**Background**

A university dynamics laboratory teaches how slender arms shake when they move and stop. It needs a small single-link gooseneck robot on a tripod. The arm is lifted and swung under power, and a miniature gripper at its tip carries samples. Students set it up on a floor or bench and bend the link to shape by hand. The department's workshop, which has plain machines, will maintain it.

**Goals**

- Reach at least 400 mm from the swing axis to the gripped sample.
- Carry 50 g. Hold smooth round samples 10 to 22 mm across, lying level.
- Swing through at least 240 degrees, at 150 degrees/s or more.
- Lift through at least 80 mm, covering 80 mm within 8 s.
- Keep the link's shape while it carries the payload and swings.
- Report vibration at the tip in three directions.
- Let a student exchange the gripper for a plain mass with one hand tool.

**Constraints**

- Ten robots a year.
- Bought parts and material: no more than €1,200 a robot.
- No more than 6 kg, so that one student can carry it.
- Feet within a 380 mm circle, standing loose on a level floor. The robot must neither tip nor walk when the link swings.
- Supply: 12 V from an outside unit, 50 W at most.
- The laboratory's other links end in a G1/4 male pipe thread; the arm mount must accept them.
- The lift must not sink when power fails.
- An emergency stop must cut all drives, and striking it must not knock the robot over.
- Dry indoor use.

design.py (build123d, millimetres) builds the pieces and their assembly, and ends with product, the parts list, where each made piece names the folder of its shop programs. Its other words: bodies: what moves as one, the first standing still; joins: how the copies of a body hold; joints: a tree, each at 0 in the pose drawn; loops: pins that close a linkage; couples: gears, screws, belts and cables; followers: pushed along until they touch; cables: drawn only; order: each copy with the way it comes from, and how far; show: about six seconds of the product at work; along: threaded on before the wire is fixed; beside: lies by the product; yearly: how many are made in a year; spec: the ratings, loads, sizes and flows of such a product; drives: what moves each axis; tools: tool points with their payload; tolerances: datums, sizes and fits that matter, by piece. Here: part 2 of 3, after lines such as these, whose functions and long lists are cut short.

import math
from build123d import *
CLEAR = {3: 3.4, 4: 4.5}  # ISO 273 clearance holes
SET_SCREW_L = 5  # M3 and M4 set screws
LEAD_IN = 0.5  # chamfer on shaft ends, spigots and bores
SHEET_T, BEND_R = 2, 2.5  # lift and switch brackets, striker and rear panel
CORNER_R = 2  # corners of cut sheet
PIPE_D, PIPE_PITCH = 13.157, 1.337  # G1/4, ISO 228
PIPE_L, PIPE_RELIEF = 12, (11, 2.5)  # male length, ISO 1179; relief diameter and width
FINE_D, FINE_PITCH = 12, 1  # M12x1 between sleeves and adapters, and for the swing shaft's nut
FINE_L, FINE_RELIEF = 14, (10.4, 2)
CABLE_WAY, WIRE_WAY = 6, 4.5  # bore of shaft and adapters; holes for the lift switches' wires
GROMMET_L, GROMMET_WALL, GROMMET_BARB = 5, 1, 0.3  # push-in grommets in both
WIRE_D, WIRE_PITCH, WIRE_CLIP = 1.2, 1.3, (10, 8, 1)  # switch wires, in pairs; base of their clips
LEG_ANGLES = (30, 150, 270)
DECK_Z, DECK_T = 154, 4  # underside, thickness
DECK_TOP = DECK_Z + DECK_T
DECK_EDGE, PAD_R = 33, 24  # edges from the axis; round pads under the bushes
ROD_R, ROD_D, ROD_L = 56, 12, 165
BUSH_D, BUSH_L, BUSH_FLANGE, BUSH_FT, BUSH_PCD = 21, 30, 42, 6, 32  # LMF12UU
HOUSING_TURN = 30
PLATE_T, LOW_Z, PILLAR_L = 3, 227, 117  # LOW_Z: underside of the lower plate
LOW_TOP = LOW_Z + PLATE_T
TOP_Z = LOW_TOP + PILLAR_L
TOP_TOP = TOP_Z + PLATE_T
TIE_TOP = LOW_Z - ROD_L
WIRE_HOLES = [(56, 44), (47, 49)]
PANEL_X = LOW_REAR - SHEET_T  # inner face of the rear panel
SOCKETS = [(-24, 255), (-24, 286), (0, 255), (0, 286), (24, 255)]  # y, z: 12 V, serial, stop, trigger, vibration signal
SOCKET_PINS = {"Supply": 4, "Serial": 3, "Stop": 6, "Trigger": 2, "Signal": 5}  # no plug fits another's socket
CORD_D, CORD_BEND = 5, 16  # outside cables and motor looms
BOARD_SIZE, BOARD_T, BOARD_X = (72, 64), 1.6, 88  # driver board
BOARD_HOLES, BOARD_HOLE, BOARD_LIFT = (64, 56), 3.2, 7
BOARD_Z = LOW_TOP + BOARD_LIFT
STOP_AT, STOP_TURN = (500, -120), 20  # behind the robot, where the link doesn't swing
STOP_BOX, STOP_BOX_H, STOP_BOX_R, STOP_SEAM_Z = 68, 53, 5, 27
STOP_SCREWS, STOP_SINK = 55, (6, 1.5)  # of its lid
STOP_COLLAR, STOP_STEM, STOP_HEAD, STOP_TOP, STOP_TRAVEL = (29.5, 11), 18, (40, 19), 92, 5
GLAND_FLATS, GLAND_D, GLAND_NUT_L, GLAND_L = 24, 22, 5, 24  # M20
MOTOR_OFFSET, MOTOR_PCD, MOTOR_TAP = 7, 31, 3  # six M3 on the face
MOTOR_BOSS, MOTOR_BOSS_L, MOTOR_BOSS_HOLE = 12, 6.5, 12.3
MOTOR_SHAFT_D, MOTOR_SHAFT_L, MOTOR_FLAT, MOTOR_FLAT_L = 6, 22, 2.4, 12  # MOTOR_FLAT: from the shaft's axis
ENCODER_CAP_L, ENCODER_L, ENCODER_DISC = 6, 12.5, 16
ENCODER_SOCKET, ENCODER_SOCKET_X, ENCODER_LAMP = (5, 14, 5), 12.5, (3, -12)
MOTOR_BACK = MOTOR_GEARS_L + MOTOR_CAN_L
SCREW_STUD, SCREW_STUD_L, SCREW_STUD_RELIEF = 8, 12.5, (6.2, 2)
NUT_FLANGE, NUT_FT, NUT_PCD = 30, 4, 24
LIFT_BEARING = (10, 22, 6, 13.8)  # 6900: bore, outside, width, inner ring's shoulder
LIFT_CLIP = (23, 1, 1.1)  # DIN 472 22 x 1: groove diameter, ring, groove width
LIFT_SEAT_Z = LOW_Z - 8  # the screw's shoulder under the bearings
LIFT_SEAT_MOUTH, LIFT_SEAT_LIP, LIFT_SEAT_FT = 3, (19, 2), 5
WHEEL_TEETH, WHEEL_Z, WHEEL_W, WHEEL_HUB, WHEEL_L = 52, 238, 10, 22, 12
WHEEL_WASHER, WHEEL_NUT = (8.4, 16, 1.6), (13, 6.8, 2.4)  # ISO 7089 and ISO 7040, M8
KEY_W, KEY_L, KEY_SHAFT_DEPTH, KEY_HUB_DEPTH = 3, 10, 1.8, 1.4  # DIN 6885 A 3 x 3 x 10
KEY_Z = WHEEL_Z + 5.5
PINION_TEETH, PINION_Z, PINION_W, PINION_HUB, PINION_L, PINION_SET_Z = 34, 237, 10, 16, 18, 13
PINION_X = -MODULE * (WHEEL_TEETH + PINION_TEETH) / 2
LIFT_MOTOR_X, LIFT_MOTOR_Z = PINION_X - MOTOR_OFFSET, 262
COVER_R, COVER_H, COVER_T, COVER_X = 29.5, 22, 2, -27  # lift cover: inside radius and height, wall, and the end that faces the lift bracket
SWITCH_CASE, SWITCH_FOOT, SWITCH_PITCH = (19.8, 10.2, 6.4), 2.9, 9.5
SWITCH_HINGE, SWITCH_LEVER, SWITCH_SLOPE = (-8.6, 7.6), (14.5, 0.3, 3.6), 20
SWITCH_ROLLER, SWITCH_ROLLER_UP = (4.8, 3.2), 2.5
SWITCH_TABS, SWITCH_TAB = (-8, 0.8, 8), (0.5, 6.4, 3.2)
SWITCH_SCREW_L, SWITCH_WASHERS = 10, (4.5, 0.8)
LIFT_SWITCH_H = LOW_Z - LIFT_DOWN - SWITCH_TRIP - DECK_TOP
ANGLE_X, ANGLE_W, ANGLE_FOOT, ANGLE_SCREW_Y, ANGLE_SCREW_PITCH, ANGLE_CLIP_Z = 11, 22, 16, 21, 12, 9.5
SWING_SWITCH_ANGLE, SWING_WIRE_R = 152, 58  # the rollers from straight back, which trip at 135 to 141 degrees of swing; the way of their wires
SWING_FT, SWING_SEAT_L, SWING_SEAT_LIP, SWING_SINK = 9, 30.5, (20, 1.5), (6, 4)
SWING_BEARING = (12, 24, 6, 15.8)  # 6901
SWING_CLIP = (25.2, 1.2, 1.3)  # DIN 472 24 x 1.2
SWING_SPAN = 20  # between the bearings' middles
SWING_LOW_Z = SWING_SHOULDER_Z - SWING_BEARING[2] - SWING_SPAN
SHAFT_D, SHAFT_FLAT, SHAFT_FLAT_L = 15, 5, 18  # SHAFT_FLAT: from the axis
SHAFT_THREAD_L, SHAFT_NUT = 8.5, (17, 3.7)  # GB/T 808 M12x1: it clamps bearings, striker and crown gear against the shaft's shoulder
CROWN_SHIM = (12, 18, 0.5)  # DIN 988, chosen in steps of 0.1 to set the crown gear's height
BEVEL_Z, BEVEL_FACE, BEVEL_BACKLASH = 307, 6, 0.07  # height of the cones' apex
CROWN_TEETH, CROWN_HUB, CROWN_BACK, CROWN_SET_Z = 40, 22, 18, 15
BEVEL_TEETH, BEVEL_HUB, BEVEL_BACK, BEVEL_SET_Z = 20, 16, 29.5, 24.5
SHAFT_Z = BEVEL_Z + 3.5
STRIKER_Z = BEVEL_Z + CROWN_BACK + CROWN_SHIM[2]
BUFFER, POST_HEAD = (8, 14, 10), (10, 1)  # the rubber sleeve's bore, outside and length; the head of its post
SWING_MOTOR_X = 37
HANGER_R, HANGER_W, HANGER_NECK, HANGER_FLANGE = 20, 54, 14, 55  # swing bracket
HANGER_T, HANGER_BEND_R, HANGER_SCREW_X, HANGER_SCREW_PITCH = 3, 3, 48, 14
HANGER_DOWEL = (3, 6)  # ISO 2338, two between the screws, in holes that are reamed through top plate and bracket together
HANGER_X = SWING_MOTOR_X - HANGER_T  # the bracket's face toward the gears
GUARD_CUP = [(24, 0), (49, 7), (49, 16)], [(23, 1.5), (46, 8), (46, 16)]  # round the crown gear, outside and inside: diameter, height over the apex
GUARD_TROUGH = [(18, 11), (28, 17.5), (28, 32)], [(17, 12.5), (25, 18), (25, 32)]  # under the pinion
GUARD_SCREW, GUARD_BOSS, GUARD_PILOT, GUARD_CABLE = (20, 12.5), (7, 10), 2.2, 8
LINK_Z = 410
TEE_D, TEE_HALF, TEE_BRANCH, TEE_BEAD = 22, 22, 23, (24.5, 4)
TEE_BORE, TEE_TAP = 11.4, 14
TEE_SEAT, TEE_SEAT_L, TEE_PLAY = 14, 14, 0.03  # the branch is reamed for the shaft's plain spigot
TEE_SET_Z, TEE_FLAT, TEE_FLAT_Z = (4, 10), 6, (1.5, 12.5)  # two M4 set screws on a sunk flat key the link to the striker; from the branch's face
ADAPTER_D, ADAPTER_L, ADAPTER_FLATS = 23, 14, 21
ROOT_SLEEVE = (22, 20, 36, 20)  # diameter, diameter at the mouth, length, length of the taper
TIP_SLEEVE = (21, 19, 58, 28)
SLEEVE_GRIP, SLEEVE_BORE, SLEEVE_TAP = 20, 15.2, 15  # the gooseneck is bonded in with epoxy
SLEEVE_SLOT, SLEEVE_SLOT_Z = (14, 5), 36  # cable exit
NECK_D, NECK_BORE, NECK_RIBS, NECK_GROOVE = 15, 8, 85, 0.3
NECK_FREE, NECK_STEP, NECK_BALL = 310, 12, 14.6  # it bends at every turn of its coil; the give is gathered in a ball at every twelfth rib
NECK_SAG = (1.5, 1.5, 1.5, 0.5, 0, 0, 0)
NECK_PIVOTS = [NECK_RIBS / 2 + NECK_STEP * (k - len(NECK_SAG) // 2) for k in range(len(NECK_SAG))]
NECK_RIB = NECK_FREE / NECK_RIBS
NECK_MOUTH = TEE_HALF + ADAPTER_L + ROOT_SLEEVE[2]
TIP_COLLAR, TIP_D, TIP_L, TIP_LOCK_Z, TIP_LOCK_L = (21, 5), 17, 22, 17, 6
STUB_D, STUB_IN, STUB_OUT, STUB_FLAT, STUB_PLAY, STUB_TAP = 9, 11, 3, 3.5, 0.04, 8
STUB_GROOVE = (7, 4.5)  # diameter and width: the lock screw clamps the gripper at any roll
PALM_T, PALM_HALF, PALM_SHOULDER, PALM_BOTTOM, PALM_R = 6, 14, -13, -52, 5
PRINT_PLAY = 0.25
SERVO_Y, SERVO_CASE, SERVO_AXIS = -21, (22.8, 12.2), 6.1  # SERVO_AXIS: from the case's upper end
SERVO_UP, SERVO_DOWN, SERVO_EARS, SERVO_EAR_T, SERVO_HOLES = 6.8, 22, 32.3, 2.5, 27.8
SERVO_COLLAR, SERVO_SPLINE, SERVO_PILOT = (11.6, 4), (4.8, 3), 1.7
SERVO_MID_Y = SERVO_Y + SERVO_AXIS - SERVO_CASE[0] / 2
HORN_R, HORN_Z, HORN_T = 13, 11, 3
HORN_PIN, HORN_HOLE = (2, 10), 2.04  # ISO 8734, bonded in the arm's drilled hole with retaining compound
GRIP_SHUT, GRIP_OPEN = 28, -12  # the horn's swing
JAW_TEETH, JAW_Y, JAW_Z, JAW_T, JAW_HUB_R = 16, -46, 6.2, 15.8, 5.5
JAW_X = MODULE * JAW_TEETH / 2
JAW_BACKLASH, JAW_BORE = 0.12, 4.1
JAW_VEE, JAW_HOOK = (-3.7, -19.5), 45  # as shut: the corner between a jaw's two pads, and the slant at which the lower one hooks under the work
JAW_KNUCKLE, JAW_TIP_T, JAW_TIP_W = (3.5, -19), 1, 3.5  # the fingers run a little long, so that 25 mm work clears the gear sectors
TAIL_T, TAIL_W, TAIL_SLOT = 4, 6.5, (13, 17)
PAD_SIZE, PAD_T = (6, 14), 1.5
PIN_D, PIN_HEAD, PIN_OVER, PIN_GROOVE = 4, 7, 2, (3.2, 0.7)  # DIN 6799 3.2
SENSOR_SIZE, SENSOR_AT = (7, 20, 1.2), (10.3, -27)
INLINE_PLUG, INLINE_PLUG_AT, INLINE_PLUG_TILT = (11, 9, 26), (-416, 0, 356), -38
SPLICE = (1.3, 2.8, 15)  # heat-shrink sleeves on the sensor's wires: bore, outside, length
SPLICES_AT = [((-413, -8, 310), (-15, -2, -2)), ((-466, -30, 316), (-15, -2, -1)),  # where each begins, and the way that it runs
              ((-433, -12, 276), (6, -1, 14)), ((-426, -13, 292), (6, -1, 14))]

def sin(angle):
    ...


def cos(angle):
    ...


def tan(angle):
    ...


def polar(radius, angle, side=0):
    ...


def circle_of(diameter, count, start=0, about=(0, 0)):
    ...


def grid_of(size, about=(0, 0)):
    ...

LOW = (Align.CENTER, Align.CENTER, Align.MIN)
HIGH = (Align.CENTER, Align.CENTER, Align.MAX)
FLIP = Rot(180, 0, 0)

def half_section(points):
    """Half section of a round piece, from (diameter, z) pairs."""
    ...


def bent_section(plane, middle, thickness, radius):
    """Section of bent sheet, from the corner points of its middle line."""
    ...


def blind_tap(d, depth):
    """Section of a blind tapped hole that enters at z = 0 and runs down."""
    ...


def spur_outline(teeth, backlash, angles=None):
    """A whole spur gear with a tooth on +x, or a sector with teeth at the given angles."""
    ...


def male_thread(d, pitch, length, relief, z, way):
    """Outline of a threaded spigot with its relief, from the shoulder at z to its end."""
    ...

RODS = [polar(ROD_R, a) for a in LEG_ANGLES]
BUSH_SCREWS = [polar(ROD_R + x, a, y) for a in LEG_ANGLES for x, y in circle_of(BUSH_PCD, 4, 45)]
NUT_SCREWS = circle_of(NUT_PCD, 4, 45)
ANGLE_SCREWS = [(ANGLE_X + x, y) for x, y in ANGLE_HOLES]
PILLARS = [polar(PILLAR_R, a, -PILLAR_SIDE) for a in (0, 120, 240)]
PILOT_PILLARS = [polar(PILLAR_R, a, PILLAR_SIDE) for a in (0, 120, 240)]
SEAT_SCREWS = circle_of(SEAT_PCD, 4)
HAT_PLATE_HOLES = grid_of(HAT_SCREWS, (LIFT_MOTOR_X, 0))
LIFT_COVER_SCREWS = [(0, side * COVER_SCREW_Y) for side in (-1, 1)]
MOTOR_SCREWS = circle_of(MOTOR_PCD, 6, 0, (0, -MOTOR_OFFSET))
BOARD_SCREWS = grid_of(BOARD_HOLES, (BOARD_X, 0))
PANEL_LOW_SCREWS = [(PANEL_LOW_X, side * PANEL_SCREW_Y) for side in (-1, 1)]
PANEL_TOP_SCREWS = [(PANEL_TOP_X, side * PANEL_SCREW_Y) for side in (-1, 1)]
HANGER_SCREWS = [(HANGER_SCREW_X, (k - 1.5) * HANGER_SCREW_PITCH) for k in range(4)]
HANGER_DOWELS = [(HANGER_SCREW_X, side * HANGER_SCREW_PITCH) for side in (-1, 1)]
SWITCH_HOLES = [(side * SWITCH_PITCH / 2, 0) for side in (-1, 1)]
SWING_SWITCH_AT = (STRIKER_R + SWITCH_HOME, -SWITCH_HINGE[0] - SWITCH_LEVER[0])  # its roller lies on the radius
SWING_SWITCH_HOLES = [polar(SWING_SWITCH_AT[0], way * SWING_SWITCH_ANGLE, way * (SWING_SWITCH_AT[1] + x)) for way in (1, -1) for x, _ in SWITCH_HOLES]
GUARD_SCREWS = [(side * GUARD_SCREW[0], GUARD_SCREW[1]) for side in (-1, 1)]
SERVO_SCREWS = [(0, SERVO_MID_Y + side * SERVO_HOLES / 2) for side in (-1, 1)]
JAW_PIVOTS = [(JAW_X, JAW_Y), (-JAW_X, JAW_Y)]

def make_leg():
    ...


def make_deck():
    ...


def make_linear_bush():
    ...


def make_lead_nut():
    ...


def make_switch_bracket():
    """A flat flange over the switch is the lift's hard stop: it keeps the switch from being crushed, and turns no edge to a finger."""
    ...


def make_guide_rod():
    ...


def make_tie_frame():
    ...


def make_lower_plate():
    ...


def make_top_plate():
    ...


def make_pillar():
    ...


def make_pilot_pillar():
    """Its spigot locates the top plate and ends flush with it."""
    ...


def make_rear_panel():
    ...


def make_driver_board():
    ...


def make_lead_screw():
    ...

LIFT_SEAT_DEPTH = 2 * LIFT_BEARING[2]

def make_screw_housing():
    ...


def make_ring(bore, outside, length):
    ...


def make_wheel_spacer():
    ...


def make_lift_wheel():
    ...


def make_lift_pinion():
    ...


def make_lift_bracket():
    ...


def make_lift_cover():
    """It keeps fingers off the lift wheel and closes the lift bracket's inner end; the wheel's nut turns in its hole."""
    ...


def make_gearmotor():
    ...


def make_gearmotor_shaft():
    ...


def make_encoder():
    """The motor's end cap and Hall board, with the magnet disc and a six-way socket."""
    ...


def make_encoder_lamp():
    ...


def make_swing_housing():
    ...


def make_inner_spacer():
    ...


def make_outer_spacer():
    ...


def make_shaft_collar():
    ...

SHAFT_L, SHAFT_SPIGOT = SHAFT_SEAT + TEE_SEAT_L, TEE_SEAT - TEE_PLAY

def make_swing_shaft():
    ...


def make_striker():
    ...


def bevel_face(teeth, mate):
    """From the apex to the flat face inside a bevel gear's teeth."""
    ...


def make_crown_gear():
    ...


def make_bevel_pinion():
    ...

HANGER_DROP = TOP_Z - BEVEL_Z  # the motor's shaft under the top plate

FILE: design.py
HANGER_LINE = [(HANGER_FLANGE, -HANGER_T / 2), (HANGER_X + HANGER_T / 2, -HANGER_T / 2), (HANGER_X + HANGER_T / 2, -HANGER_NECK)]
POST_Z = STRIKER_Z + SHEET_T / 2  # level with the striker's lug


def hanger_face():
    """The swing bracket's upright, about the motor's shaft."""
    with BuildSketch() as face:
        with Locations((0, -MOTOR_OFFSET)):
            Circle(HANGER_R)
        top, foot = HANGER_DROP - HANGER_NECK, polar(HANGER_R, -15)
        Polygon((HANGER_W / 2, top), (-HANGER_W / 2, top), (-foot[0], foot[1] - MOTOR_OFFSET), (foot[0], foot[1] - MOTOR_OFFSET), align=None)
        Circle(MOTOR_BOSS_HOLE / 2, mode=Mode.SUBTRACT)
        with Locations(*MOTOR_SCREWS, *GUARD_SCREWS):
            Circle(CLEAR[3] / 2, mode=Mode.SUBTRACT)
        with Locations((0, POST_Z - BEVEL_Z)):
            Circle(CLEAR[4] / 2, mode=Mode.SUBTRACT)
    return face.sketch


def make_swing_bracket():
    with BuildPart() as bracket:
        extrude(bent_section(Plane.XZ, HANGER_LINE, HANGER_T, HANGER_BEND_R), HANGER_W / 2, both=True)
        fillet(bracket.edges().filter_by(Axis.Z).group_by(Axis.X)[-1], CORNER_R)
        extrude(Plane.YZ.offset(HANGER_X) * Pos(0, -HANGER_DROP) * hanger_face(), HANGER_T, dir=(1, 0, 0))
        with Locations(*HANGER_SCREWS):
            Hole(3 / 2)  # M3
        with Locations(*HANGER_DOWELS):
            Hole(HANGER_DOWEL[0] / 2)
    return bracket.part


POST_L = BUFFER[2] + POST_HEAD[1]
POST_OUTSIDE = [(BUFFER[0] - 2 * LEAD_IN, 0), (BUFFER[0], LEAD_IN), (BUFFER[0], BUFFER[2]), (POST_HEAD[0], BUFFER[2]), (POST_HEAD[0], POST_L)]


def make_buffer_post():
    """It stands on the swing bracket, and its head keeps the buffer on."""
    with BuildPart() as post:
        revolve(half_section([(0, 0), *POST_OUTSIDE, (0, POST_L)]), Axis.Z)
        Hole(4 / 2)  # M4
    return post.part


def guard_trough(rows):
    """A half round under the pinion, with upright walls to the cup's rim."""
    with BuildPart() as trough:
        revolve(Rot(0, 90, 0) * half_section([(0, rows[0][1]), *rows, (0, rows[-1][1])]), Axis.X)
        with BuildSketch():
            Polygon(*[(x, -d / 2) for d, x in rows], *[(x, d / 2) for d, x in reversed(rows)], align=None)
        extrude(amount=GUARD_CUP[0][-1][1])
    return trough.part


def make_gear_guard():
    """A cup under the crown gear and a trough under the pinion, about the cones' apex. It goes on from below once the mesh is set."""
    cup = [half_section([(0, rows[0][1]), *rows, (0, rows[-1][1])]) for rows in GUARD_CUP]
    trough = [guard_trough(rows) for rows in GUARD_TROUGH]
    (boss, boss_l), end = GUARD_BOSS, GUARD_TROUGH[0][-1][1]
    with BuildPart() as guard:
        revolve(cup[0], Axis.Z)
        add(trough[0])
        with BuildSketch(Plane.YZ.offset(HANGER_X - boss_l)):
            with Locations(*GUARD_SCREWS):
                Circle(boss / 2)
        extrude(amount=boss_l)
        with BuildSketch(Plane.YZ.offset(HANGER_X - boss_l)):  # webs, which stop short of the motor's screws
            with Locations((0, GUARD_SCREW[1])):
                Rectangle(2 * GUARD_SCREW[0], boss - 2)
        extrude(amount=boss_l + end - HANGER_X)
        revolve(cup[1], Axis.Z, mode=Mode.SUBTRACT)
        add(trough[1], mode=Mode.SUBTRACT)
        Hole(GUARD_CABLE / 2)
        with Locations(*[Location((HANGER_X, y, z), (0, 90, 0)) for y, z in GUARD_SCREWS]):
            Hole(GUARD_PILOT / 2, boss_l + 1)
    return guard.part


# ================================================================ link
def make_tee():
    """Forged pipe tee, G1/4; the run lies along x, and the branch points down and is reamed plain."""
    bead, bead_l = TEE_BEAD
    ports = [(Rot(0, 90, 0), TEE_HALF), (Rot(0, -90, 0), TEE_HALF), (FLIP, TEE_BRANCH)]
    with BuildPart() as tee:
        Cylinder(TEE_D / 2, 2 * TEE_HALF - 1, rotation=(0, 90, 0))
        Cylinder(TEE_D / 2 - 0.3, TEE_BRANCH - 1, align=HIGH)
        for turn, reach in ports:
            with Locations(turn):
                with Locations((0, 0, reach)):
                    Cylinder(bead / 2, bead_l, align=HIGH)
        fillet(tee.edges().filter_by(GeomType.CIRCLE).filter_by(lambda e: e.radius > bead / 2 - 0.1), 0.8)
        Cylinder(TEE_BORE / 2, 2 * TEE_HALF, rotation=(0, 90, 0), mode=Mode.SUBTRACT)
        Cylinder(TEE_BORE / 2 - 0.2, TEE_BRANCH, align=HIGH, mode=Mode.SUBTRACT)
        with Locations(*[turn * Pos(0, 0, reach) for turn, reach in ports[:2]]):
            Hole(PIPE_D / 2, TEE_TAP)
        with Locations(FLIP * Pos(0, 0, TEE_BRANCH)):
            Hole(TEE_SEAT / 2, TEE_SEAT_L + 1)
        with Locations(*[Location((0, 0, z - TEE_BRANCH), (-90, 0, 0)) for z in TEE_SET_Z]):
            Cylinder(4 / 2, bead, align=LOW, mode=Mode.SUBTRACT)  # M4 set screws
    return tee.part


ADAPTER_REAR = [*reversed(male_thread(PIPE_D, PIPE_PITCH, PIPE_L, PIPE_RELIEF, 0, -1)), (ADAPTER_D - 2 * LEAD_IN, 0), (ADAPTER_D, LEAD_IN)]  # G1/4 into the tee
ADAPTER_FRONT = [(ADAPTER_D, ADAPTER_L - LEAD_IN), (ADAPTER_D - 2 * LEAD_IN, ADAPTER_L), *male_thread(FINE_D, FINE_PITCH, FINE_L, FINE_RELIEF, ADAPTER_L, 1)]


def make_root_adapter():
    with BuildPart() as adapter:
        revolve(half_section([(0, -PIPE_L), *ADAPTER_REAR, *ADAPTER_FRONT, (0, ADAPTER_L + FINE_L)]), Axis.Z)
        Hole(CABLE_WAY / 2)
        with PolarLocations(ADAPTER_FLATS / 2, 6):  # hexagon
            Box(ADAPTER_D, ADAPTER_D, ADAPTER_L, align=(Align.MIN, Align.CENTER, Align.MIN), mode=Mode.SUBTRACT)
    return adapter.part


def sleeve_outside(sizes):
    wide, narrow, length, taper = sizes
    return [(narrow - 2 * LEAD_IN, 0), (narrow, LEAD_IN), (wide, taper), (wide, length - LEAD_IN), (wide - 2 * LEAD_IN, length)]


SLEEVE_MOUTH = [(SLEEVE_BORE + 2 * LEAD_IN, 0), (SLEEVE_BORE, LEAD_IN), (SLEEVE_BORE, SLEEVE_GRIP), (FINE_D - FINE_PITCH, SLEEVE_GRIP)]


def sleeve_section(sizes):
    """The gooseneck enters at z = 0; the far end is tapped M12x1."""
    length = sizes[2]
    return half_section([*sleeve_outside(sizes), (FINE_D, length), (FINE_D, length - SLEEVE_TAP),
                         (FINE_D - FINE_PITCH, length - SLEEVE_TAP), *reversed(SLEEVE_MOUTH)])


def make_root_sleeve():
    with BuildPart() as sleeve:
        revolve(sleeve_section(ROOT_SLEEVE), Axis.Z)
    return sleeve.part


def make_tip_sleeve():
    with BuildPart() as sleeve:
        revolve(sleeve_section(TIP_SLEEVE), Axis.Z)
        with BuildSketch(Plane.XZ):
            with Locations((0, SLEEVE_SLOT_Z)):
                SlotOverall(*SLEEVE_SLOT, rotation=90)
        extrude(amount=TIP_SLEEVE[0], mode=Mode.SUBTRACT)
    return sleeve.part


def along_neck(rib):
    """The gooseneck's frame at that rib, counted from the root sleeve's mouth."""
    place, start = Location(), 0
    for pivot, sag in zip(NECK_PIVOTS, NECK_SAG):
        if pivot <= rib:
            place, start = place * Pos(0, 0, (pivot - start) * NECK_RIB) * Rot(sag, 0, 0), pivot
    return place * Pos(0, 0, (rib - start) * NECK_RIB)


def make_gooseneck(ribs, root=False, tip=False):
    """One of its lengths, which ride on each other like ball and socket; the first and last run on into the sleeves."""
    first, last = 0 if root else 0.5, ribs if tip else ribs - 0.5
    end, groove = ribs * NECK_RIB, NECK_D - 2 * NECK_GROOVE
    rows = [(d, (first + n + f) * NECK_RIB) for n in range(round(last - first)) for f, d in ((0, groove), (0.25, NECK_D), (0.75, NECK_D))]
    rows.append((groove, last * NECK_RIB))
    if root:
        rows = [(NECK_D - 2 * LEAD_IN, -SLEEVE_GRIP), (NECK_D, LEAD_IN - SLEEVE_GRIP), (NECK_D, -NECK_RIB / 4), *rows]
    if tip:
        rows += [(NECK_D, end + NECK_RIB / 4), (NECK_D, end + SLEEVE_GRIP - LEAD_IN), (NECK_D - 2 * LEAD_IN, end + SLEEVE_GRIP)]
    with BuildPart() as neck:
        revolve(half_section([(0, rows[0][1]), *rows, (0, rows[-1][1])]), Axis.Z)
        if not tip:
            with Locations((0, 0, end)):
                Sphere(NECK_BALL / 2)
        if not root:
            Sphere(NECK_BALL / 2 + 0.05, mode=Mode.SUBTRACT)
        Hole(NECK_BORE / 2)
    return neck.part


TIP_REAR = [*reversed(male_thread(FINE_D, FINE_PITCH, FINE_L, FINE_RELIEF, 0, -1)), (TIP_COLLAR[0] - 2 * LEAD_IN, 0), (TIP_COLLAR[0], LEAD_IN)]
TIP_FRONT = [(TIP_COLLAR[0], TIP_COLLAR[1] - LEAD_IN), (TIP_COLLAR[0] - 2 * LEAD_IN, TIP_COLLAR[1]),
             (TIP_D, TIP_COLLAR[1]), (TIP_D, TIP_L - LEAD_IN), (TIP_D - 2 * LEAD_IN, TIP_L)]
TIP_BORE = [(STUB_D + 2 * LEAD_IN, TIP_L), (STUB_D, TIP_L - LEAD_IN), (STUB_D, TIP_L - STUB_IN - 1), (CABLE_WAY, TIP_L - STUB_IN - 1)]


def make_tip_adapter():
    with BuildPart() as adapter:
        revolve(half_section([(CABLE_WAY, -FINE_L), *TIP_REAR, *TIP_FRONT, *TIP_BORE]), Axis.Z)
        with Locations(Location((0, 0, TIP_LOCK_Z), (-90, 0, 0))):
            Cylinder(4 / 2, TIP_D, align=LOW, mode=Mode.SUBTRACT)  # M4 lock screw
    return adapter.part


STUB_GROOVE_Z = [TIP_LOCK_Z - TIP_L + side * STUB_GROOVE[1] / 2 for side in (-1, 1)]


def make_tool_stub():
    """Its groove takes the lock screw, and its flat keys the gripper plate."""
    with BuildPart() as stub:
        with Locations((0, 0, STUB_OUT)):
            Cylinder((STUB_D - STUB_PLAY) / 2, STUB_IN + STUB_OUT, align=HIGH)
        chamfer(stub.edges().filter_by(GeomType.CIRCLE), LEAD_IN)
        revolve(half_section([(d, z) for d, way in ((STUB_GROOVE[0], 1), (STUB_D, -1)) for z in STUB_GROOVE_Z[::way]]), Axis.Z, mode=Mode.SUBTRACT)
        with Locations((0, STUB_FLAT, -LEAD_IN)):
            Box(STUB_D, STUB_D, STUB_OUT + LEAD_IN, align=(Align.CENTER, Align.MIN, Align.MIN), mode=Mode.SUBTRACT)
        revolve(Pos(0, 0, STUB_OUT) * blind_tap(3, STUB_TAP), Axis.Z, mode=Mode.SUBTRACT)
    return stub.part


# ================================================================ gripper
def tail_angle(horn):
    """The drive jaw's tail from upright, with the horn so far from straight down."""
    return math.degrees(math.atan2(JAW_X - HORN_R * sin(horn), SERVO_Y - HORN_R * cos(horn) - JAW_Y))


JAW_POSE = tail_angle(0) - tail_angle(GRIP_SHUT)
JAW_SEAT = (JAW_VEE[0] + PAD_T, JAW_VEE[1] - PAD_T * tan(JAW_HOOK / 2))  # the corner behind the pads
JAW_TIP = [(JAW_VEE[0] + x, JAW_VEE[1] + y) for x, y in (polar(PAD_T + back, -JAW_HOOK, -PAD_SIZE[0]) for back in (JAW_TIP_T, 0))]
JAW_FINGER = [(JAW_HUB_R, 0), JAW_KNUCKLE, (JAW_TIP[0][0] + JAW_TIP_W, JAW_TIP[0][1]), *JAW_TIP, JAW_SEAT, (JAW_SEAT[0], 0)]


def make_gripper_plate():
    with BuildPart() as plate:
        with BuildSketch() as outline:
            Polygon((TIP_D / 2, 0), (-TIP_D / 2, 0), (-PALM_HALF, PALM_SHOULDER), (-PALM_HALF, PALM_BOTTOM),
                    (PALM_HALF, PALM_BOTTOM), (PALM_HALF, PALM_SHOULDER), align=None)
            fillet(outline.vertices().filter_by_position(Axis.Y, PALM_BOTTOM, PALM_SHOULDER), PALM_R)
            Circle(TIP_D / 2)
            with Locations((0, SERVO_MID_Y)):
                Rectangle(SERVO_CASE[1] + 2 * PRINT_PLAY, SERVO_CASE[0] + 2 * PRINT_PLAY, mode=Mode.SUBTRACT)
        extrude(amount=PALM_T)
        with BuildSketch():  # D pocket for the tool stub
            Circle((STUB_D + PRINT_PLAY) / 2)
            with Locations((0, STUB_FLAT + PRINT_PLAY / 2)):
                Rectangle(STUB_D, STUB_D, align=(Align.CENTER, Align.MIN), mode=Mode.SUBTRACT)
        extrude(amount=STUB_OUT, mode=Mode.SUBTRACT)
        Hole(CLEAR[3] / 2)
        with Locations(*SERVO_SCREWS):
            Hole(SERVO_PILOT / 2)
        with Locations(*JAW_PIVOTS):
            Hole(PIN_D / 2)
    return plate.part


def make_jaw(side, teeth, teeth_t, tail):
    """A jaw as shut, about its pivot. side: 1 for the one at +x; teeth: their angles, in pitches from the line of centres."""
    angles = sorted(90 + side * (90 - k * 360 / JAW_TEETH) for k in teeth)
    with BuildPart() as jaw:
        with BuildSketch() as finger:
            Polygon(*[(side * x, y) for x, y in JAW_FINGER[::-side]], align=None)
            fillet([finger.vertices().sort_by_distance((side * x, y, 0))[0] for x, y in JAW_FINGER[1:3]], CORNER_R)
            Circle(JAW_HUB_R)
        extrude(amount=JAW_T)
        extrude(spur_outline(JAW_TEETH, JAW_BACKLASH, angles), teeth_t, dir=(0, 0, 1))
        if tail:
            lean = 90 + tail_angle(GRIP_SHUT)
            with BuildSketch(Plane.XY.offset(JAW_T)):
                SlotCenterPoint(polar(TAIL_SLOT[1] / 2, lean), polar(TAIL_SLOT[1], lean), TAIL_W)
                SlotCenterPoint(polar(sum(TAIL_SLOT) / 2, lean), polar(TAIL_SLOT[1], lean), HORN_PIN[0] + PRINT_PLAY, mode=Mode.SUBTRACT)
            extrude(amount=-TAIL_T)
        with Locations((0, 0, JAW_T)):
            CounterSinkHole(JAW_BORE / 2, PIN_HEAD / 2 + 0.15, counter_sink_angle=90)
    return jaw.part


def make_drive_jaw():
    return make_jaw(1, (-1.25, -0.25, 0.75, 1.75, 2.75), JAW_T, True)


def make_idle_jaw():
    """Its teeth stop short, under the drive jaw's tail."""
    return make_jaw(-1, (-0.75, 0.25, 1.25, 2.25), JAW_T - TAIL_T - 0.6, False)


def make_jaw_pad():
    with BuildPart() as pad:
        with BuildSketch():
            RectangleRounded(*PAD_SIZE, 1)
        extrude(amount=PAD_T)
    return pad.part


PIN_TOP, PIN_LAND = JAW_Z + JAW_T + 0.2, 0.2
PIN_OUTSIDE = [(PIN_D - 0.6, -PIN_OVER), (PIN_D, 0.3 - PIN_OVER), (PIN_D, -PIN_GROOVE[1]), (PIN_GROOVE[0], -PIN_GROOVE[1]), (PIN_GROOVE[0], 0), (PIN_D, 0),
               (PIN_D, PIN_TOP - PIN_LAND - (PIN_HEAD - PIN_D) / 2), (PIN_HEAD, PIN_TOP - PIN_LAND), (PIN_HEAD, PIN_TOP)]


def make_jaw_pin():
    with BuildPart() as pin:
        revolve(half_section([(0, -PIN_OVER), *PIN_OUTSIDE, (0, PIN_TOP)]), Axis.Z)
    return pin.part


def make_servo_case():
    """Micro servo; z = 0 on the ears' front, the output at the origin."""
    length, width = SERVO_CASE
    middle, top = SERVO_MID_Y - SERVO_Y, SERVO_UP - SERVO_EAR_T
    with BuildPart() as case:
        with BuildSketch(Plane.XY.offset(top)):
            with Locations((0, middle)):
                RectangleRounded(width, length, 0.6)
        extrude(amount=-SERVO_UP - SERVO_DOWN)
        with BuildSketch(Plane.XY.offset(4 - SERVO_EAR_T - SERVO_DOWN)):  # seam of the floor
            with Locations((0, middle)):
                Rectangle(width + 1, length + 1)
                Rectangle(width - 0.5, length - 0.5, mode=Mode.SUBTRACT)
        extrude(amount=0.3, mode=Mode.SUBTRACT)
        with BuildSketch():
            with Locations((0, middle)):
                RectangleRounded(width, SERVO_EARS, 1)
                with GridLocations(0, SERVO_HOLES, 1, 2):
                    Circle(1.15, mode=Mode.SUBTRACT)
        extrude(amount=-SERVO_EAR_T)
        with BuildSketch(Plane.XY.offset(top)):
            Circle(SERVO_COLLAR[0] / 2)
            with Locations((0, -SERVO_COLLAR[0] / 2 - 1)):
                Circle(2.8)
        extrude(amount=SERVO_COLLAR[1])
        with Locations((0, 0, top + SERVO_COLLAR[1])):
            Hole(SERVO_SPLINE[0] / 2 + 0.05, SERVO_SPLINE[1])
    return case.part


def make_servo_horn():
    """The output spline with its aluminium arm and screw."""
    collar = SERVO_UP - SERVO_EAR_T + SERVO_COLLAR[1]
    with BuildPart() as horn:
        with Locations((0, 0, collar - SERVO_SPLINE[1] + 0.05)):
            Cylinder(SERVO_SPLINE[0] / 2, 2 * SERVO_SPLINE[1], align=LOW)
        with Locations((0, 0, HORN_Z + HORN_T)):
            Cylinder(3.8, HORN_Z + HORN_T - collar - 0.5, align=HIGH)
            Cylinder(1.9, 1.2, align=LOW)
        with BuildSketch(Plane.XY.offset(HORN_Z)):
            SlotCenterPoint((0, -HORN_R / 2), (0, -HORN_R), 5)
            with Locations((0, -HORN_R)):
                Circle(HORN_HOLE / 2, mode=Mode.SUBTRACT)
        extrude(amount=HORN_T)
    return horn.part


def make_accelerometer():
    with BuildPart() as module:
        Box(*SENSOR_SIZE, align=HIGH)
        with Locations((0, 2, -SENSOR_SIZE[2])):
            Box(4, 4, 1.5, align=HIGH)
    return module.part


def make_inline_plug():
    """A mated pair of eight-way plugs in heat-shrink sleeve."""
    width, thick, length = INLINE_PLUG
    with BuildPart() as plug:
        Box(width, thick, length)
        with Locations((0, 0, -length / 2)):
            Box(width + 4, thick + 1, length / 2.5, align=LOW)
        fillet(plug.edges().filter_by(Axis.Z), 3)
        chamfer(plug.faces().sort_by(Axis.Z)[0].edges() + plug.faces().sort_by(Axis.Z)[-1].edges(), 2)
        Hole(1.55)
    return plug.part


# ================================================================ standard parts
KEYS = {2: 1.5, 3: 2.5, 4: 3, 5: 4}  # hexagon sockets
CAP_HEADS = {2: 3.8, 3: 5.5, 4: 7, 5: 8.5}
BEARING_EDGE = 0.3
BUTTON_HEADS = {3: (5.7, 1.65, 2), 4: (7.6, 2.2, 2.5), 5: (9.5, 2.75, 3)}
TAPPING_HEADS = {2.2: (4.2, 1.8), 2.9: (5.5, 2.4)}


def make_screw(d, length, head, height, key, dome):
    with BuildPart() as screw:
        Cylinder(head / 2, height, align=LOW)
        fillet(screw.edges().group_by(Axis.Z)[-1], dome)
        Cylinder(d / 2, length, align=HIGH)
        chamfer(screw.edges().group_by(Axis.Z)[0], 0.12 * d)
        with BuildSketch(Plane.XY.offset(height)):
            RegularPolygon(key / 2, 6, major_radius=False)
        extrude(amount=-0.55 * height, mode=Mode.SUBTRACT)
    return screw.part


def make_cap_screw(d, length):
    return make_screw(d, length, CAP_HEADS[d], d, KEYS[d], 0.1 * d)


def make_button_screw(d, length):
    head, height, key = BUTTON_HEADS[d]
    return make_screw(d, length, head, height, key, 0.85 * height)


def make_set_screw(d):
    with BuildPart() as screw:
        Cylinder(d / 2, SET_SCREW_L, align=HIGH)
        chamfer(screw.edges().group_by(Axis.Z)[0], 0.12 * d)
        with BuildSketch():
            RegularPolygon(d / 4, 6, major_radius=False)
        extrude(amount=-2, mode=Mode.SUBTRACT)
    return screw.part


def make_tapping_screw(d, length):
    head, height = TAPPING_HEADS[d]
    with BuildPart() as screw:
        revolve(half_section([(0, -length), (0.2 * d, -length), (d, 0.8 * d - length), (d, 0), (head, 0), (head, 0.57 * height),
                              (0.66 * head, height), (0, height)]), Axis.Z)
        with Locations((0, 0, height)):
            Box(d, d / 4, height, mode=Mode.SUBTRACT)
            Box(d / 4, d, height, mode=Mode.SUBTRACT)
    return screw.part


def make_switch_screw():
    """M2 x 10 with a captive spring washer and plain washer; z = 0 under them."""
    washer, stack = SWITCH_WASHERS
    with BuildPart() as screw:
        add(Pos(0, 0, stack) * make_cap_screw(2, SWITCH_SCREW_L))
        Cylinder(washer / 2, stack, align=LOW)
    return screw.part


def make_nut(d, flats, height, collar=0):
    with BuildPart() as nut:
        with BuildSketch():
            RegularPolygon(flats / 2, 6, major_radius=False)
        extrude(amount=height)
        if collar:
            Cylinder(flats / 2 - 0.4, height + collar, align=LOW)
            chamfer(nut.edges().group_by(Axis.Z)[-1], 0.9)
        Hole(d / 2)
    return nut.part


def make_inner_ring(bearing):
    bore, _, width, shoulder = bearing
    with BuildPart() as ring:
        add(make_ring(bore, shoulder, width))
        chamfer(ring.edges().filter_by(GeomType.CIRCLE).group_by(SortBy.RADIUS)[0], BEARING_EDGE)
    return ring.part


def make_outer_ring(bearing):
    """With its balls and shields."""
    _, outside, width, shoulder = bearing
    gap, rim = shoulder + 0.1, outside - 3
    with BuildPart() as ring:
        revolve(half_section([(gap, 0.3), (rim, 0.3), (rim, 0), (outside, 0), (outside, width), (rim, width), (rim, width - 0.3), (gap, width - 0.3)]), Axis.Z)
        chamfer(ring.edges().filter_by(GeomType.CIRCLE).group_by(SortBy.RADIUS)[-1], BEARING_EDGE)
    return ring.part


def make_bore_circlip(clip):
    groove, thick, _ = clip
    with BuildPart() as ring:
        with BuildSketch():
            Circle(groove / 2)
            with Locations((0, -0.5)):
                Circle(groove / 2 - 2, mode=Mode.SUBTRACT)
            with Locations(*[polar(groove / 2 - 2.2, a) for a in (243, 297)]):
                Circle(1.9)
                Circle(1, mode=Mode.SUBTRACT)
            Rectangle(5.2, groove, align=(Align.CENTER, Align.MAX), mode=Mode.SUBTRACT)
        extrude(amount=-thick)
    return ring.part


def make_e_clip():
    with BuildPart() as clip:
        with BuildSketch():
            Circle(3.5)
            Circle(PIN_GROOVE[0] / 2, mode=Mode.SUBTRACT)
            Rectangle(2.7, 4, align=(Align.CENTER, Align.MIN), mode=Mode.SUBTRACT)
        extrude(amount=0.6)
    return clip.part


def make_grommet(hole):
    """Its barb is squeezed in a bore, or springs out behind a plate."""
    bore, flange = hole - 2 * GROMMET_WALL, hole + 2 * GROMMET_WALL
    with BuildPart() as grommet:
        revolve(half_section([(bore, -GROMMET_L), (hole - GROMMET_WALL, -GROMMET_L), (hole + 2 * GROMMET_BARB, -PLATE_T), (hole, -PLATE_T), (hole, 0),
                              (flange, 0), (flange, GROMMET_WALL), (bore + GROMMET_WALL, GROMMET_WALL), (bore, GROMMET_WALL / 2)]), Axis.Z)
    return grommet.part


WIRE_RISE = WIRE_CLIP[2] + WIRE_PITCH / 2  # the wires over the face that their clip sticks on


def make_wire_clip():
    """It grips a pair of wires that run along x."""
    length, _, base = WIRE_CLIP
    with BuildPart() as clip:
        Box(*WIRE_CLIP, align=LOW)
        Box(length / 2, 2 * (WIRE_PITCH + base), 2 * WIRE_RISE, align=LOW)
        with Locations((0, 0, WIRE_RISE)):
            Box(length, 2 * WIRE_PITCH, WIRE_PITCH, mode=Mode.SUBTRACT)
    return clip.part


def make_key():
    with BuildPart() as key:
        with BuildSketch(Plane.YZ):
            SlotOverall(KEY_L, KEY_W, rotation=90)
        extrude(amount=KEY_W)
    return key.part


def make_dowel(d, length):
    with BuildPart() as pin:
        Cylinder(d / 2, length, align=LOW)
        chamfer(pin.edges().filter_by(GeomType.CIRCLE), 0.1 * d)
    return pin.part


def make_switch_case():
    length, height, thick = SWITCH_CASE
    with BuildPart() as case:
        with Locations((0, height / 2 - SWITCH_FOOT)):
            Box(length, height, thick, align=LOW)
        chamfer(case.edges().filter_by(Axis.Z), 0.4)
        with Locations(*SWITCH_HOLES):
            Hole(2.35 / 2)
        with Locations((*SWITCH_HINGE, thick / 2)):
            Cylinder(0.65, SWITCH_LEVER[2] + 0.2, mode=Mode.SUBTRACT)  # seat of the lever's hinge
        with Locations(*[(x, -SWITCH_FOOT - SWITCH_TAB[1] / 2, thick / 2) for x in SWITCH_TABS]):
            Box(*SWITCH_TAB)
    return case.part


def make_switch_lever():
    with BuildPart() as lever:
        with Locations(Location((*SWITCH_HINGE, SWITCH_CASE[2] / 2), (0, 0, SWITCH_SLOPE))):
            Cylinder(0.6, SWITCH_LEVER[2])
            Box(*SWITCH_LEVER, align=(Align.MIN, Align.CENTER, Align.CENTER))
            with Locations((SWITCH_LEVER[0], SWITCH_ROLLER_UP)):
                Box(2, SWITCH_ROLLER_UP, SWITCH_LEVER[2], align=(Align.CENTER, Align.MAX, Align.CENTER))
                Cylinder(SWITCH_ROLLER[0] / 2, SWITCH_ROLLER[1])
    return lever.part


def make_socket(pins):
    """GX12 panel socket; z = 0 on the panel's back."""
    with BuildPart() as socket:
        revolve(half_section([(0, -6.5), (12, -6.5), (12, -2), (15, -2), (15, 0), (12, 0), (12, 9.1), (11.2, 9.5), (9.6, 9.5), (9.6, 1), (0, 1)]), Axis.Z)
        with Locations((0, 4.8, 1)):
            Box(2.2, 1.2, 9, align=LOW, mode=Mode.SUBTRACT)  # keyway
        with Locations(*[(x, y, -10) for x, y in circle_of(5.4, pins, 45)]):
            Cylinder(0.5, 4, align=LOW)  # solder cups
    return socket.part


def make_plug():
    """GX12 cable plug with its ring and cable clamp; z = 0 on the panel's back."""
    with BuildPart() as plug:
        revolve(half_section([(0, 1), (9.3, 1), (9.3, 9.5), (12, 9.5), (12, 4.5), (15, 4.5), (15, 13), (13, 13), (13, 24),
                              (9, 27), (9, 35), (5, 35), (5, 27), (0, 27)]), Axis.Z)
        with Locations(*[(side * 5, 0, 31.5) for side in (-1, 1)]):
            Box(3.5, 5, 5)  # ears of the clamp
    return plug.part


STOP_GLAND = Plane((-STOP_BOX / 2, 0, STOP_SEAM_Z / 2), x_dir=(0, 1, 0), z_dir=(-1, 0, 0))


def make_stop_body():
    """The station's box, with its lid, the button's collar and the cable gland."""
    collar_top = STOP_BOX_H + STOP_COLLAR[1]
    with BuildPart() as body:
        with BuildSketch():
            RectangleRounded(STOP_BOX, STOP_BOX, STOP_BOX_R)
        extrude(amount=STOP_BOX_H)
        fillet(body.edges().group_by(Axis.Z)[-1], CORNER_R)
        with BuildSketch(Plane.XY.offset(STOP_SEAM_Z)):  # seam of the lid
            Rectangle(STOP_BOX, STOP_BOX)
            RectangleRounded(STOP_BOX - 1, STOP_BOX - 1, STOP_BOX_R - 0.5, mode=Mode.SUBTRACT)
        extrude(amount=0.5, mode=Mode.SUBTRACT)
        with Locations(*[(x, y, STOP_BOX_H) for x, y in grid_of((STOP_SCREWS, STOP_SCREWS))]):
            Hole(STOP_SINK[0] / 2, STOP_SINK[1])
        Cylinder(STOP_COLLAR[0] / 2, collar_top, align=LOW)
        fillet(body.edges().group_by(Axis.Z)[-1], 1)
        with Locations((0, 0, collar_top)):
            Hole(STOP_STEM / 2 + 0.15, STOP_TRAVEL + 1)
        with BuildSketch(STOP_GLAND):
            RegularPolygon(GLAND_FLATS / 2, 6, major_radius=False)
        extrude(amount=GLAND_NUT_L)
        with Locations(STOP_GLAND):
            Cylinder(GLAND_D / 2, GLAND_L, align=LOW)
        fillet(body.edges().group_by(Axis.X)[0], GLAND_D / 4)
        with Locations(STOP_GLAND.offset(GLAND_L)):
            Hole(CORD_D / 2, GLAND_L)
    return body.part


def make_stop_head():
    with BuildPart() as head:
        with Locations((0, 0, STOP_TOP)):
            Cylinder(STOP_HEAD[0] / 2, STOP_HEAD[1], align=HIGH)
            fillet(head.edges().group_by(Axis.Z)[-1], STOP_HEAD[1] / 2)
            Cylinder(STOP_STEM / 2, STOP_TOP - STOP_BOX_H - STOP_COLLAR[1] + 1, align=HIGH)
    return head.part


# ================================================================ places
HOUSING = Rot(0, 0, HOUSING_TURN)
LIFT_MOTOR = HOUSING * Plane((PINION_X, 0, LIFT_MOTOR_Z), x_dir=(0, 1, 0), z_dir=(0, 0, -1)).location
SWING_MOTOR = HOUSING * Plane((SWING_MOTOR_X, 0, BEVEL_Z), x_dir=(0, -1, 0), z_dir=(-1, 0, 0)).location
ENCODERS = [motor * Pos(0, -MOTOR_OFFSET, -MOTOR_BACK) for motor in (LIFT_MOTOR, SWING_MOTOR)]
PINION_PHASE = 180 / PINION_TEETH + HOUSING_TURN * WHEEL_TEETH / PINION_TEETH % (360 / PINION_TEETH)  # a gap faces the wheel's tooth
BEVEL_PHASE = 180 + 180 / BEVEL_TEETH - (90 - HOUSING_TURN) * CROWN_TEETH / BEVEL_TEETH % (360 / BEVEL_TEETH)  # its set screw faces down
PINION = HOUSING * Pos(PINION_X, 0, PINION_Z) * Rot(0, 0, PINION_PHASE)
BEVEL = HOUSING * Plane((0, 0, BEVEL_Z), x_dir=(0, 0, 1), z_dir=(1, 0, 0)).location * Rot(0, 0, BEVEL_PHASE)
CROWN = Pos(0, 0, BEVEL_Z) * Rot(0, 0, 90)

ANGLES = [Pos(ANGLE_X, 0, DECK_TOP), Pos(ANGLE_X, 0, DECK_Z) * Rot(0, 180, 0)]
SWITCHES = [*(angle * Pos(0, DECK_EDGE, LIFT_SWITCH_H) * Rot(90, 0, 0) for angle in ANGLES),
            *(HOUSING * Pos(0, 0, TOP_Z - SWITCH_CASE[2] / 2) * over * Rot(0, 0, SWING_SWITCH_ANGLE) * Pos(*SWING_SWITCH_AT, -SWITCH_CASE[2] / 2)
              * Rot(0, 0, 90) for over in (Rot(0, 0, 0), FLIP))]
WIRE_CLIPS = [*(Pos(ANGLE_X, DECK_EDGE + SHEET_T, z) * Rot(-90, 0, 0) for z in (DECK_TOP + ANGLE_CLIP_Z, DECK_Z - ANGLE_CLIP_Z)),
              *(HOUSING * Pos(0, side * SWING_WIRE_R, TOP_Z) * FLIP for side in (1, -1))]
WIRE_GROMMETS = [HOUSING * Pos(x, y, LOW_TOP) for x, y in WIRE_HOLES]
PANEL_SOCKETS = [HOUSING * Pos(PANEL_X, y, z) * Rot(0, 90, 0) for y, z in SOCKETS]
STOP = Pos(*STOP_AT) * Rot(0, 0, STOP_TURN)
POST = HOUSING * Pos(HANGER_X, 0, POST_Z) * Rot(0, -90, 0)
LINK = Plane((0, 0, LINK_Z), x_dir=(0, -1, 0), z_dir=(-1, 0, 0)).location
NECK = LINK * Pos(0, 0, NECK_MOUTH)
NECK_END = NECK * along_neck(NECK_RIBS)
NECK_JOINTS = [NECK * along_neck(rib) for rib in NECK_PIVOTS]
TIP = NECK_END * Pos(0, 0, TIP_SLEEVE[2])
HAND = TIP * Pos(0, 0, TIP_L)
JAWS = [HAND * Pos(side * JAW_X, JAW_Y, JAW_Z) * Rot(0, 0, side * JAW_POSE) for side in (1, -1)]
PADS = [jaw * Pos(side * JAW_VEE[0], JAW_VEE[1], JAW_T / 2) * Rot(0, 0, -side * slant)
        * Plane((side * PAD_T, up * PAD_SIZE[0] / 2, 0), x_dir=(0, 1, 0), z_dir=(-side, 0, 0)).location
        for jaw, side in zip(JAWS, (1, -1)) for up, slant in ((1, 0), (-1, JAW_HOOK))]
INLINE = Pos(*INLINE_PLUG_AT) * Rot(0, INLINE_PLUG_TILT, 0)
SPLICES = [Plane(start, z_dir=run).location for start, run in SPLICES_AT]
CABLE_GROMMETS = [Pos(0, 0, SHAFT_Z) * FLIP, Pos(0, 0, SHAFT_Z + SHAFT_L), LINK * Pos(0, 0, TEE_HALF - PIPE_L) * FLIP,
                  LINK * Pos(0, 0, TEE_HALF + ADAPTER_L + FINE_L)]
RADIAL = Rot(0, 90, 0)

if __name__ == "__main__":
    leg, bush, angle, rod, pillar, pilot_pillar = make_leg(), make_linear_bush(), make_switch_bracket(), make_guide_rod(), make_pillar(), make_pilot_pillar()
    motor, motor_shaft, encoder, lamp = make_gearmotor(), make_gearmotor_shaft(), make_encoder(), make_encoder_lamp()
    switch, lever, plug, socket_nut = make_switch_case(), make_switch_lever(), make_plug(), make_nut(12, 14, 2)
    m3x5, m3x8, m3x10, m3x12, m3x14 = (make_cap_screw(3, length) for length in (5, 8, 10, 12, 14))
    button_m3x5, button_m3x6, button_m4x14, button_m5x12 = (make_button_screw(*size) for size in ((3, 5), (3, 6), (4, 14), (5, 12)))
    set_screw, tee_screw, switch_screw = make_set_screw(3), make_set_screw(4), make_switch_screw()
    servo_screw, guard_screw = make_tapping_screw(2.2, 8), make_tapping_screw(2.9, 9.5)
    m3_nut, dowel, board_spacer = make_nut(3, 5.5, 2.4, 1.6), make_dowel(*HANGER_DOWEL), make_ring(3.2, 6, BOARD_LIFT)
    pad, pin, e_clip, neck_length = make_jaw_pad(), make_jaw_pin(), make_e_clip(), make_gooseneck(NECK_STEP)
    lift_inner, lift_outer = make_inner_ring(LIFT_BEARING), make_outer_ring(LIFT_BEARING)
    swing_inner, swing_outer = make_inner_ring(SWING_BEARING), make_outer_ring(SWING_BEARING)
    cable_grommet, wire_grommet, wire_clip = make_grommet(CABLE_WAY), make_grommet(WIRE_WAY), make_wire_clip()
    splice = make_ring(*SPLICE)
    assembly = Compound(children=[
        Pos(0, 0, DECK_Z) * make_deck(),  # Deck-1
        *[Rot(0, 0, a) * leg for a in LEG_ANGLES],  # Leg
        *[Rot(0, 0, a) * Pos(ROD_R, 0, DECK_TOP) * bush for a in LEG_ANGLES],  # Linear bush
        *[Pos(x, y, DECK_TOP + BUSH_FT) * button_m4x14 for x, y in BUSH_SCREWS],  # Bush screw
        Pos(0, 0, DECK_TOP) * make_lead_nut(),  # Lead nut-1
        *[Pos(x, y, DECK_TOP + NUT_FT) * m3x8 for x, y in NUT_SCREWS],  # Lead nut screw
        *[place * angle for place in ANGLES],  # Switch bracket
        *[Pos(x, y, DECK_TOP + SHEET_T) * m3x14 for x, y in ANGLE_SCREWS],  # Switch bracket screw
        *[Pos(x, y, DECK_Z - SHEET_T) * FLIP * m3_nut for x, y in ANGLE_SCREWS],  # Switch bracket nut
        *[place * switch for place in SWITCHES],  # Limit switch
        *[place * lever for place in SWITCHES],  # Limit switch lever
        *[place * Pos(x, y, SWITCH_CASE[2]) * switch_screw for place in SWITCHES[:2] for x, y in SWITCH_HOLES],  # Lift switch screw
        *[HOUSING * Pos(x, y, TOP_Z - SWITCH_CASE[2]) * FLIP * switch_screw for x, y in SWING_SWITCH_HOLES],  # Swing switch screw
        *[place * wire_clip for place in WIRE_CLIPS],  # Wire clip
        *[Pos(x, y, TIE_TOP) * rod for x, y in RODS],  # Guide rod
        HOUSING * Pos(0, 0, TIE_TOP - PLATE_T) * make_tie_frame(),  # Tie frame-1
        *[Pos(x, y, TIE_TOP - PLATE_T) * FLIP * button_m5x12 for x, y in RODS],  # Tie screw
        HOUSING * Pos(0, 0, LOW_Z) * make_lower_plate(),  # Lower plate-1
        *[place * wire_grommet for place in WIRE_GROMMETS],  # Wire grommet
        *[Pos(x, y, LOW_TOP) * button_m5x12 for x, y in RODS],  # Rod screw
        Pos(0, 0, LIFT_SEAT_Z) * make_lead_screw(),  # Lead screw-1
        HOUSING * Pos(0, 0, LIFT_SEAT_Z) * make_screw_housing(),  # Screw housing-1
        *[HOUSING * Pos(x, y, LOW_Z - LIFT_SEAT_FT) * FLIP * m3x8 for x, y in SEAT_SCREWS],  # Screw housing screw
        *[Pos(0, 0, LIFT_SEAT_Z + k * LIFT_BEARING[2]) * lift_inner for k in (0, 1)],  # Screw bearing inner ring
        *[Pos(0, 0, LIFT_SEAT_Z + k * LIFT_BEARING[2]) * lift_outer for k in (0, 1)],  # Screw bearing outer ring
        Pos(0, 0, LIFT_SEAT_Z) * make_bore_circlip(LIFT_CLIP),  # Screw bearing circlip-1
        Pos(0, 0, LIFT_SEAT_Z + LIFT_SEAT_DEPTH) * make_wheel_spacer(),  # Wheel spacer-1
        Pos(LIFT_BEARING[0] / 2 - KEY_SHAFT_DEPTH, 0, KEY_Z) * make_key(),  # Wheel key-1
        Pos(0, 0, WHEEL_Z) * make_lift_wheel(),  # Lift wheel-1
        Pos(0, 0, WHEEL_Z + WHEEL_L) * make_ring(*WHEEL_WASHER),  # Wheel washer-1
        Pos(0, 0, WHEEL_Z + WHEEL_L + WHEEL_WASHER[2]) * make_nut(SCREW_STUD, *WHEEL_NUT),  # Wheel nut-1
        HOUSING * Pos(LIFT_MOTOR_X, 0, LOW_TOP) * make_lift_bracket(),  # Lift bracket-1
        *[HOUSING * Pos(x, y, LOW_TOP + SHEET_T) * m3x5 for x, y in HAT_PLATE_HOLES],  # Lift bracket screw
        HOUSING * Pos(0, 0, LOW_TOP) * make_lift_cover(),  # Lift cover-1
        *[HOUSING * Pos(x, y, LOW_TOP + COVER_T) * m3x5 for x, y in LIFT_COVER_SCREWS],  # Lift cover screw
        LIFT_MOTOR * motor,  # Lift gearmotor-1
        SWING_MOTOR * motor,  # Swing gearmotor-1
        LIFT_MOTOR * Rot(0, 0, -PINION_PHASE) * motor_shaft,  # Lift gearmotor shaft-1
        SWING_MOTOR * Rot(0, 0, -BEVEL_PHASE) * motor_shaft,  # Swing gearmotor shaft-1
        ENCODERS[0] * encoder,  # Lift encoder-1
        ENCODERS[1] * encoder,  # Swing encoder-1
        ENCODERS[0] * Pos(*ENCODER_LAMP, -ENCODER_CAP_L) * lamp,  # Lift encoder lamp-1
        ENCODERS[1] * Pos(*ENCODER_LAMP, -ENCODER_CAP_L) * lamp,  # Swing encoder lamp-1
        *[LIFT_MOTOR * Pos(x, y, SHEET_T) * button_m3x5 for x, y in MOTOR_SCREWS],  # Lift motor screw
        *[SWING_MOTOR * Pos(x, y, HANGER_T) * button_m3x6 for x, y in MOTOR_SCREWS],  # Swing motor screw
        PINION * make_lift_pinion(),  # Lift pinion-1
        PINION * Pos(MOTOR_FLAT + SET_SCREW_L, 0, PINION_SET_Z) * RADIAL * set_screw,  # Set screw-1
        *[HOUSING * Pos(x, y, LOW_TOP) * pillar for x, y in PILLARS],  # Pillar
        *[HOUSING * Pos(x, y, LOW_TOP) * pilot_pillar for x, y in PILOT_PILLARS],  # Pilot pillar
        *[HOUSING * Pos(x, y, LOW_Z) * FLIP * m3x10 for x, y in PILLARS + PILOT_PILLARS],  # Lower pillar screw
        HOUSING * Pos(0, 0, LOW_TOP) * make_rear_panel(),  # Rear panel-1
        *[HOUSING * Pos(x, y, LOW_TOP + SHEET_T) * m3x5 for x, y in PANEL_LOW_SCREWS],  # Lower panel screw
        *[HOUSING * Pos(x, y, TOP_Z - SHEET_T) * FLIP * m3x5 for x, y in PANEL_TOP_SCREWS],  # Upper panel screw
        PANEL_SOCKETS[0] * make_socket(SOCKET_PINS["Supply"]),  # Supply socket-1
        PANEL_SOCKETS[1] * make_socket(SOCKET_PINS["Serial"]),  # Serial socket-1
        PANEL_SOCKETS[2] * make_socket(SOCKET_PINS["Stop"]),  # Stop socket-1
        PANEL_SOCKETS[3] * make_socket(SOCKET_PINS["Trigger"]),  # Trigger socket-1
        PANEL_SOCKETS[4] * make_socket(SOCKET_PINS["Signal"]),  # Signal socket-1
        *[place * Pos(0, 0, SHEET_T) * socket_nut for place in PANEL_SOCKETS],  # Socket nut
        PANEL_SOCKETS[0] * plug,  # Supply plug-1
        PANEL_SOCKETS[1] * plug,  # Serial plug-1
        PANEL_SOCKETS[2] * plug,  # Stop plug-1
        PANEL_SOCKETS[3] * plug,  # Trigger plug-1
        PANEL_SOCKETS[4] * plug,  # Signal plug-1
        STOP * make_stop_body(),  # Stop button-1
        STOP * make_stop_head(),  # Stop button head-1
        *[HOUSING * Pos(x, y, LOW_TOP) * board_spacer for x, y in BOARD_SCREWS],  # Board spacer
        HOUSING * Pos(BOARD_X, 0, BOARD_Z) * make_driver_board(),  # Driver board-1
        *[HOUSING * Pos(x, y, BOARD_Z + BOARD_T) * m3x12 for x, y in BOARD_SCREWS],  # Board screw
        HOUSING * Pos(0, 0, TOP_Z) * make_top_plate(),  # Top plate-1
        *[HOUSING * Pos(x, y, TOP_TOP) * m3x10 for x, y in PILLARS],  # Upper pillar screw
        HOUSING * Pos(0, 0, SWING_LOW_Z) * make_swing_housing(),  # Swing housing-1
        *[HOUSING * Pos(x, y, TOP_TOP + SWING_FT - SWING_SINK[1]) * m3x8 for x, y in SEAT_SCREWS],  # Swing housing screw
        *[Pos(0, 0, SWING_LOW_Z + k * SWING_SPAN) * swing_inner for k in (0, 1)],  # Swing bearing inner ring
        *[Pos(0, 0, SWING_LOW_Z + k * SWING_SPAN) * swing_outer for k in (0, 1)],  # Swing bearing outer ring
        Pos(0, 0, SWING_LOW_Z + SWING_BEARING[2]) * make_inner_spacer(),  # Inner spacer-1
        Pos(0, 0, SWING_LOW_Z + SWING_BEARING[2]) * make_outer_spacer(),  # Outer spacer-1
        Pos(0, 0, SWING_LOW_Z) * make_bore_circlip(SWING_CLIP),  # Swing bearing circlip-1
        Pos(0, 0, SHAFT_Z) * make_swing_shaft(),  # Swing shaft-1
        Pos(0, 0, STRIKER_Z + SHEET_T) * make_shaft_collar(),  # Shaft collar-1
        Pos(0, 0, STRIKER_Z) * make_striker(),  # Striker-1
        CROWN * Pos(0, 0, CROWN_BACK) * make_ring(*CROWN_SHIM),  # Crown shim-1
        CROWN * make_crown_gear(),  # Crown gear-1
        CROWN * Pos(0, 0, bevel_face(CROWN_TEETH, BEVEL_TEETH)) * FLIP * make_nut(FINE_D, *SHAFT_NUT),  # Shaft nut-1
        CROWN * Pos(SHAFT_FLAT + SET_SCREW_L, 0, CROWN_SET_Z) * RADIAL * set_screw,  # Set screw-2
        HOUSING * Pos(0, 0, TOP_Z) * make_swing_bracket(),  # Swing bracket-1
        *[HOUSING * Pos(x, y, TOP_Z - HANGER_T) * dowel for x, y in HANGER_DOWELS],  # Swing bracket dowel
        *[HOUSING * Pos(x, y, TOP_TOP) * m3x8 for x, y in HANGER_SCREWS],  # Swing bracket screw
        POST * make_buffer_post(),  # Buffer post-1
        POST * make_ring(*BUFFER),  # Buffer-1
        POST * Pos(0, 0, -HANGER_T) * FLIP * make_cap_screw(4, 12),  # Buffer screw-1
        BEVEL * make_bevel_pinion(),  # Bevel pinion-1
        BEVEL * Pos(MOTOR_FLAT + SET_SCREW_L, 0, BEVEL_SET_Z) * RADIAL * set_screw,  # Set screw-3
        HOUSING * Pos(0, 0, BEVEL_Z) * make_gear_guard(),  # Gear guard-1
        *[HOUSING * Pos(SWING_MOTOR_X, y, BEVEL_Z + z) * RADIAL * guard_screw for y, z in GUARD_SCREWS],  # Guard screw
        Pos(0, 0, LINK_Z) * make_tee(),  # Tee-1
        *[Pos(0, TEE_FLAT + SET_SCREW_L, LINK_Z - TEE_BRANCH + z) * Rot(-90, 0, 0) * tee_screw for z in TEE_SET_Z],  # Tee screw
        LINK * Pos(0, 0, TEE_HALF) * make_root_adapter(),  # Root adapter-1
        *[place * cable_grommet for place in CABLE_GROMMETS],  # Cable grommet
        NECK * FLIP * make_root_sleeve(),  # Root sleeve-1
        NECK * make_gooseneck(NECK_PIVOTS[0], root=True),  # Gooseneck root-1
        *[place * neck_length for place in NECK_JOINTS[0:-1:2]],  # Gooseneck odd length
        *[place * neck_length for place in NECK_JOINTS[1:-1:2]],  # Gooseneck even length
        NECK_JOINTS[-1] * make_gooseneck(NECK_RIBS - NECK_PIVOTS[-1], tip=True),  # Gooseneck tip-1
        NECK_END * Rot(0, 0, -90) * make_tip_sleeve(),  # Tip sleeve-1
        TIP * make_tip_adapter(),  # Tip adapter-1
        TIP * Pos(0, STUB_GROOVE[0] / 2 + TIP_LOCK_L, TIP_LOCK_Z) * Rot(-90, 0, 0) * make_cap_screw(4, TIP_LOCK_L),  # Tool lock screw-1
        HAND * make_tool_stub(),  # Tool stub-1
        HAND * make_gripper_plate(),  # Gripper plate-1
        HAND * Pos(0, 0, PALM_T) * m3x10,  # Gripper screw-1
        HAND * Pos(0, SERVO_Y) * make_servo_case(),  # Servo-1
        HAND * Pos(0, SERVO_Y) * make_servo_horn(),  # Servo horn-1
        HAND * Pos(0, SERVO_Y - HORN_R, HORN_Z) * make_dowel(*HORN_PIN),  # Horn pin-1
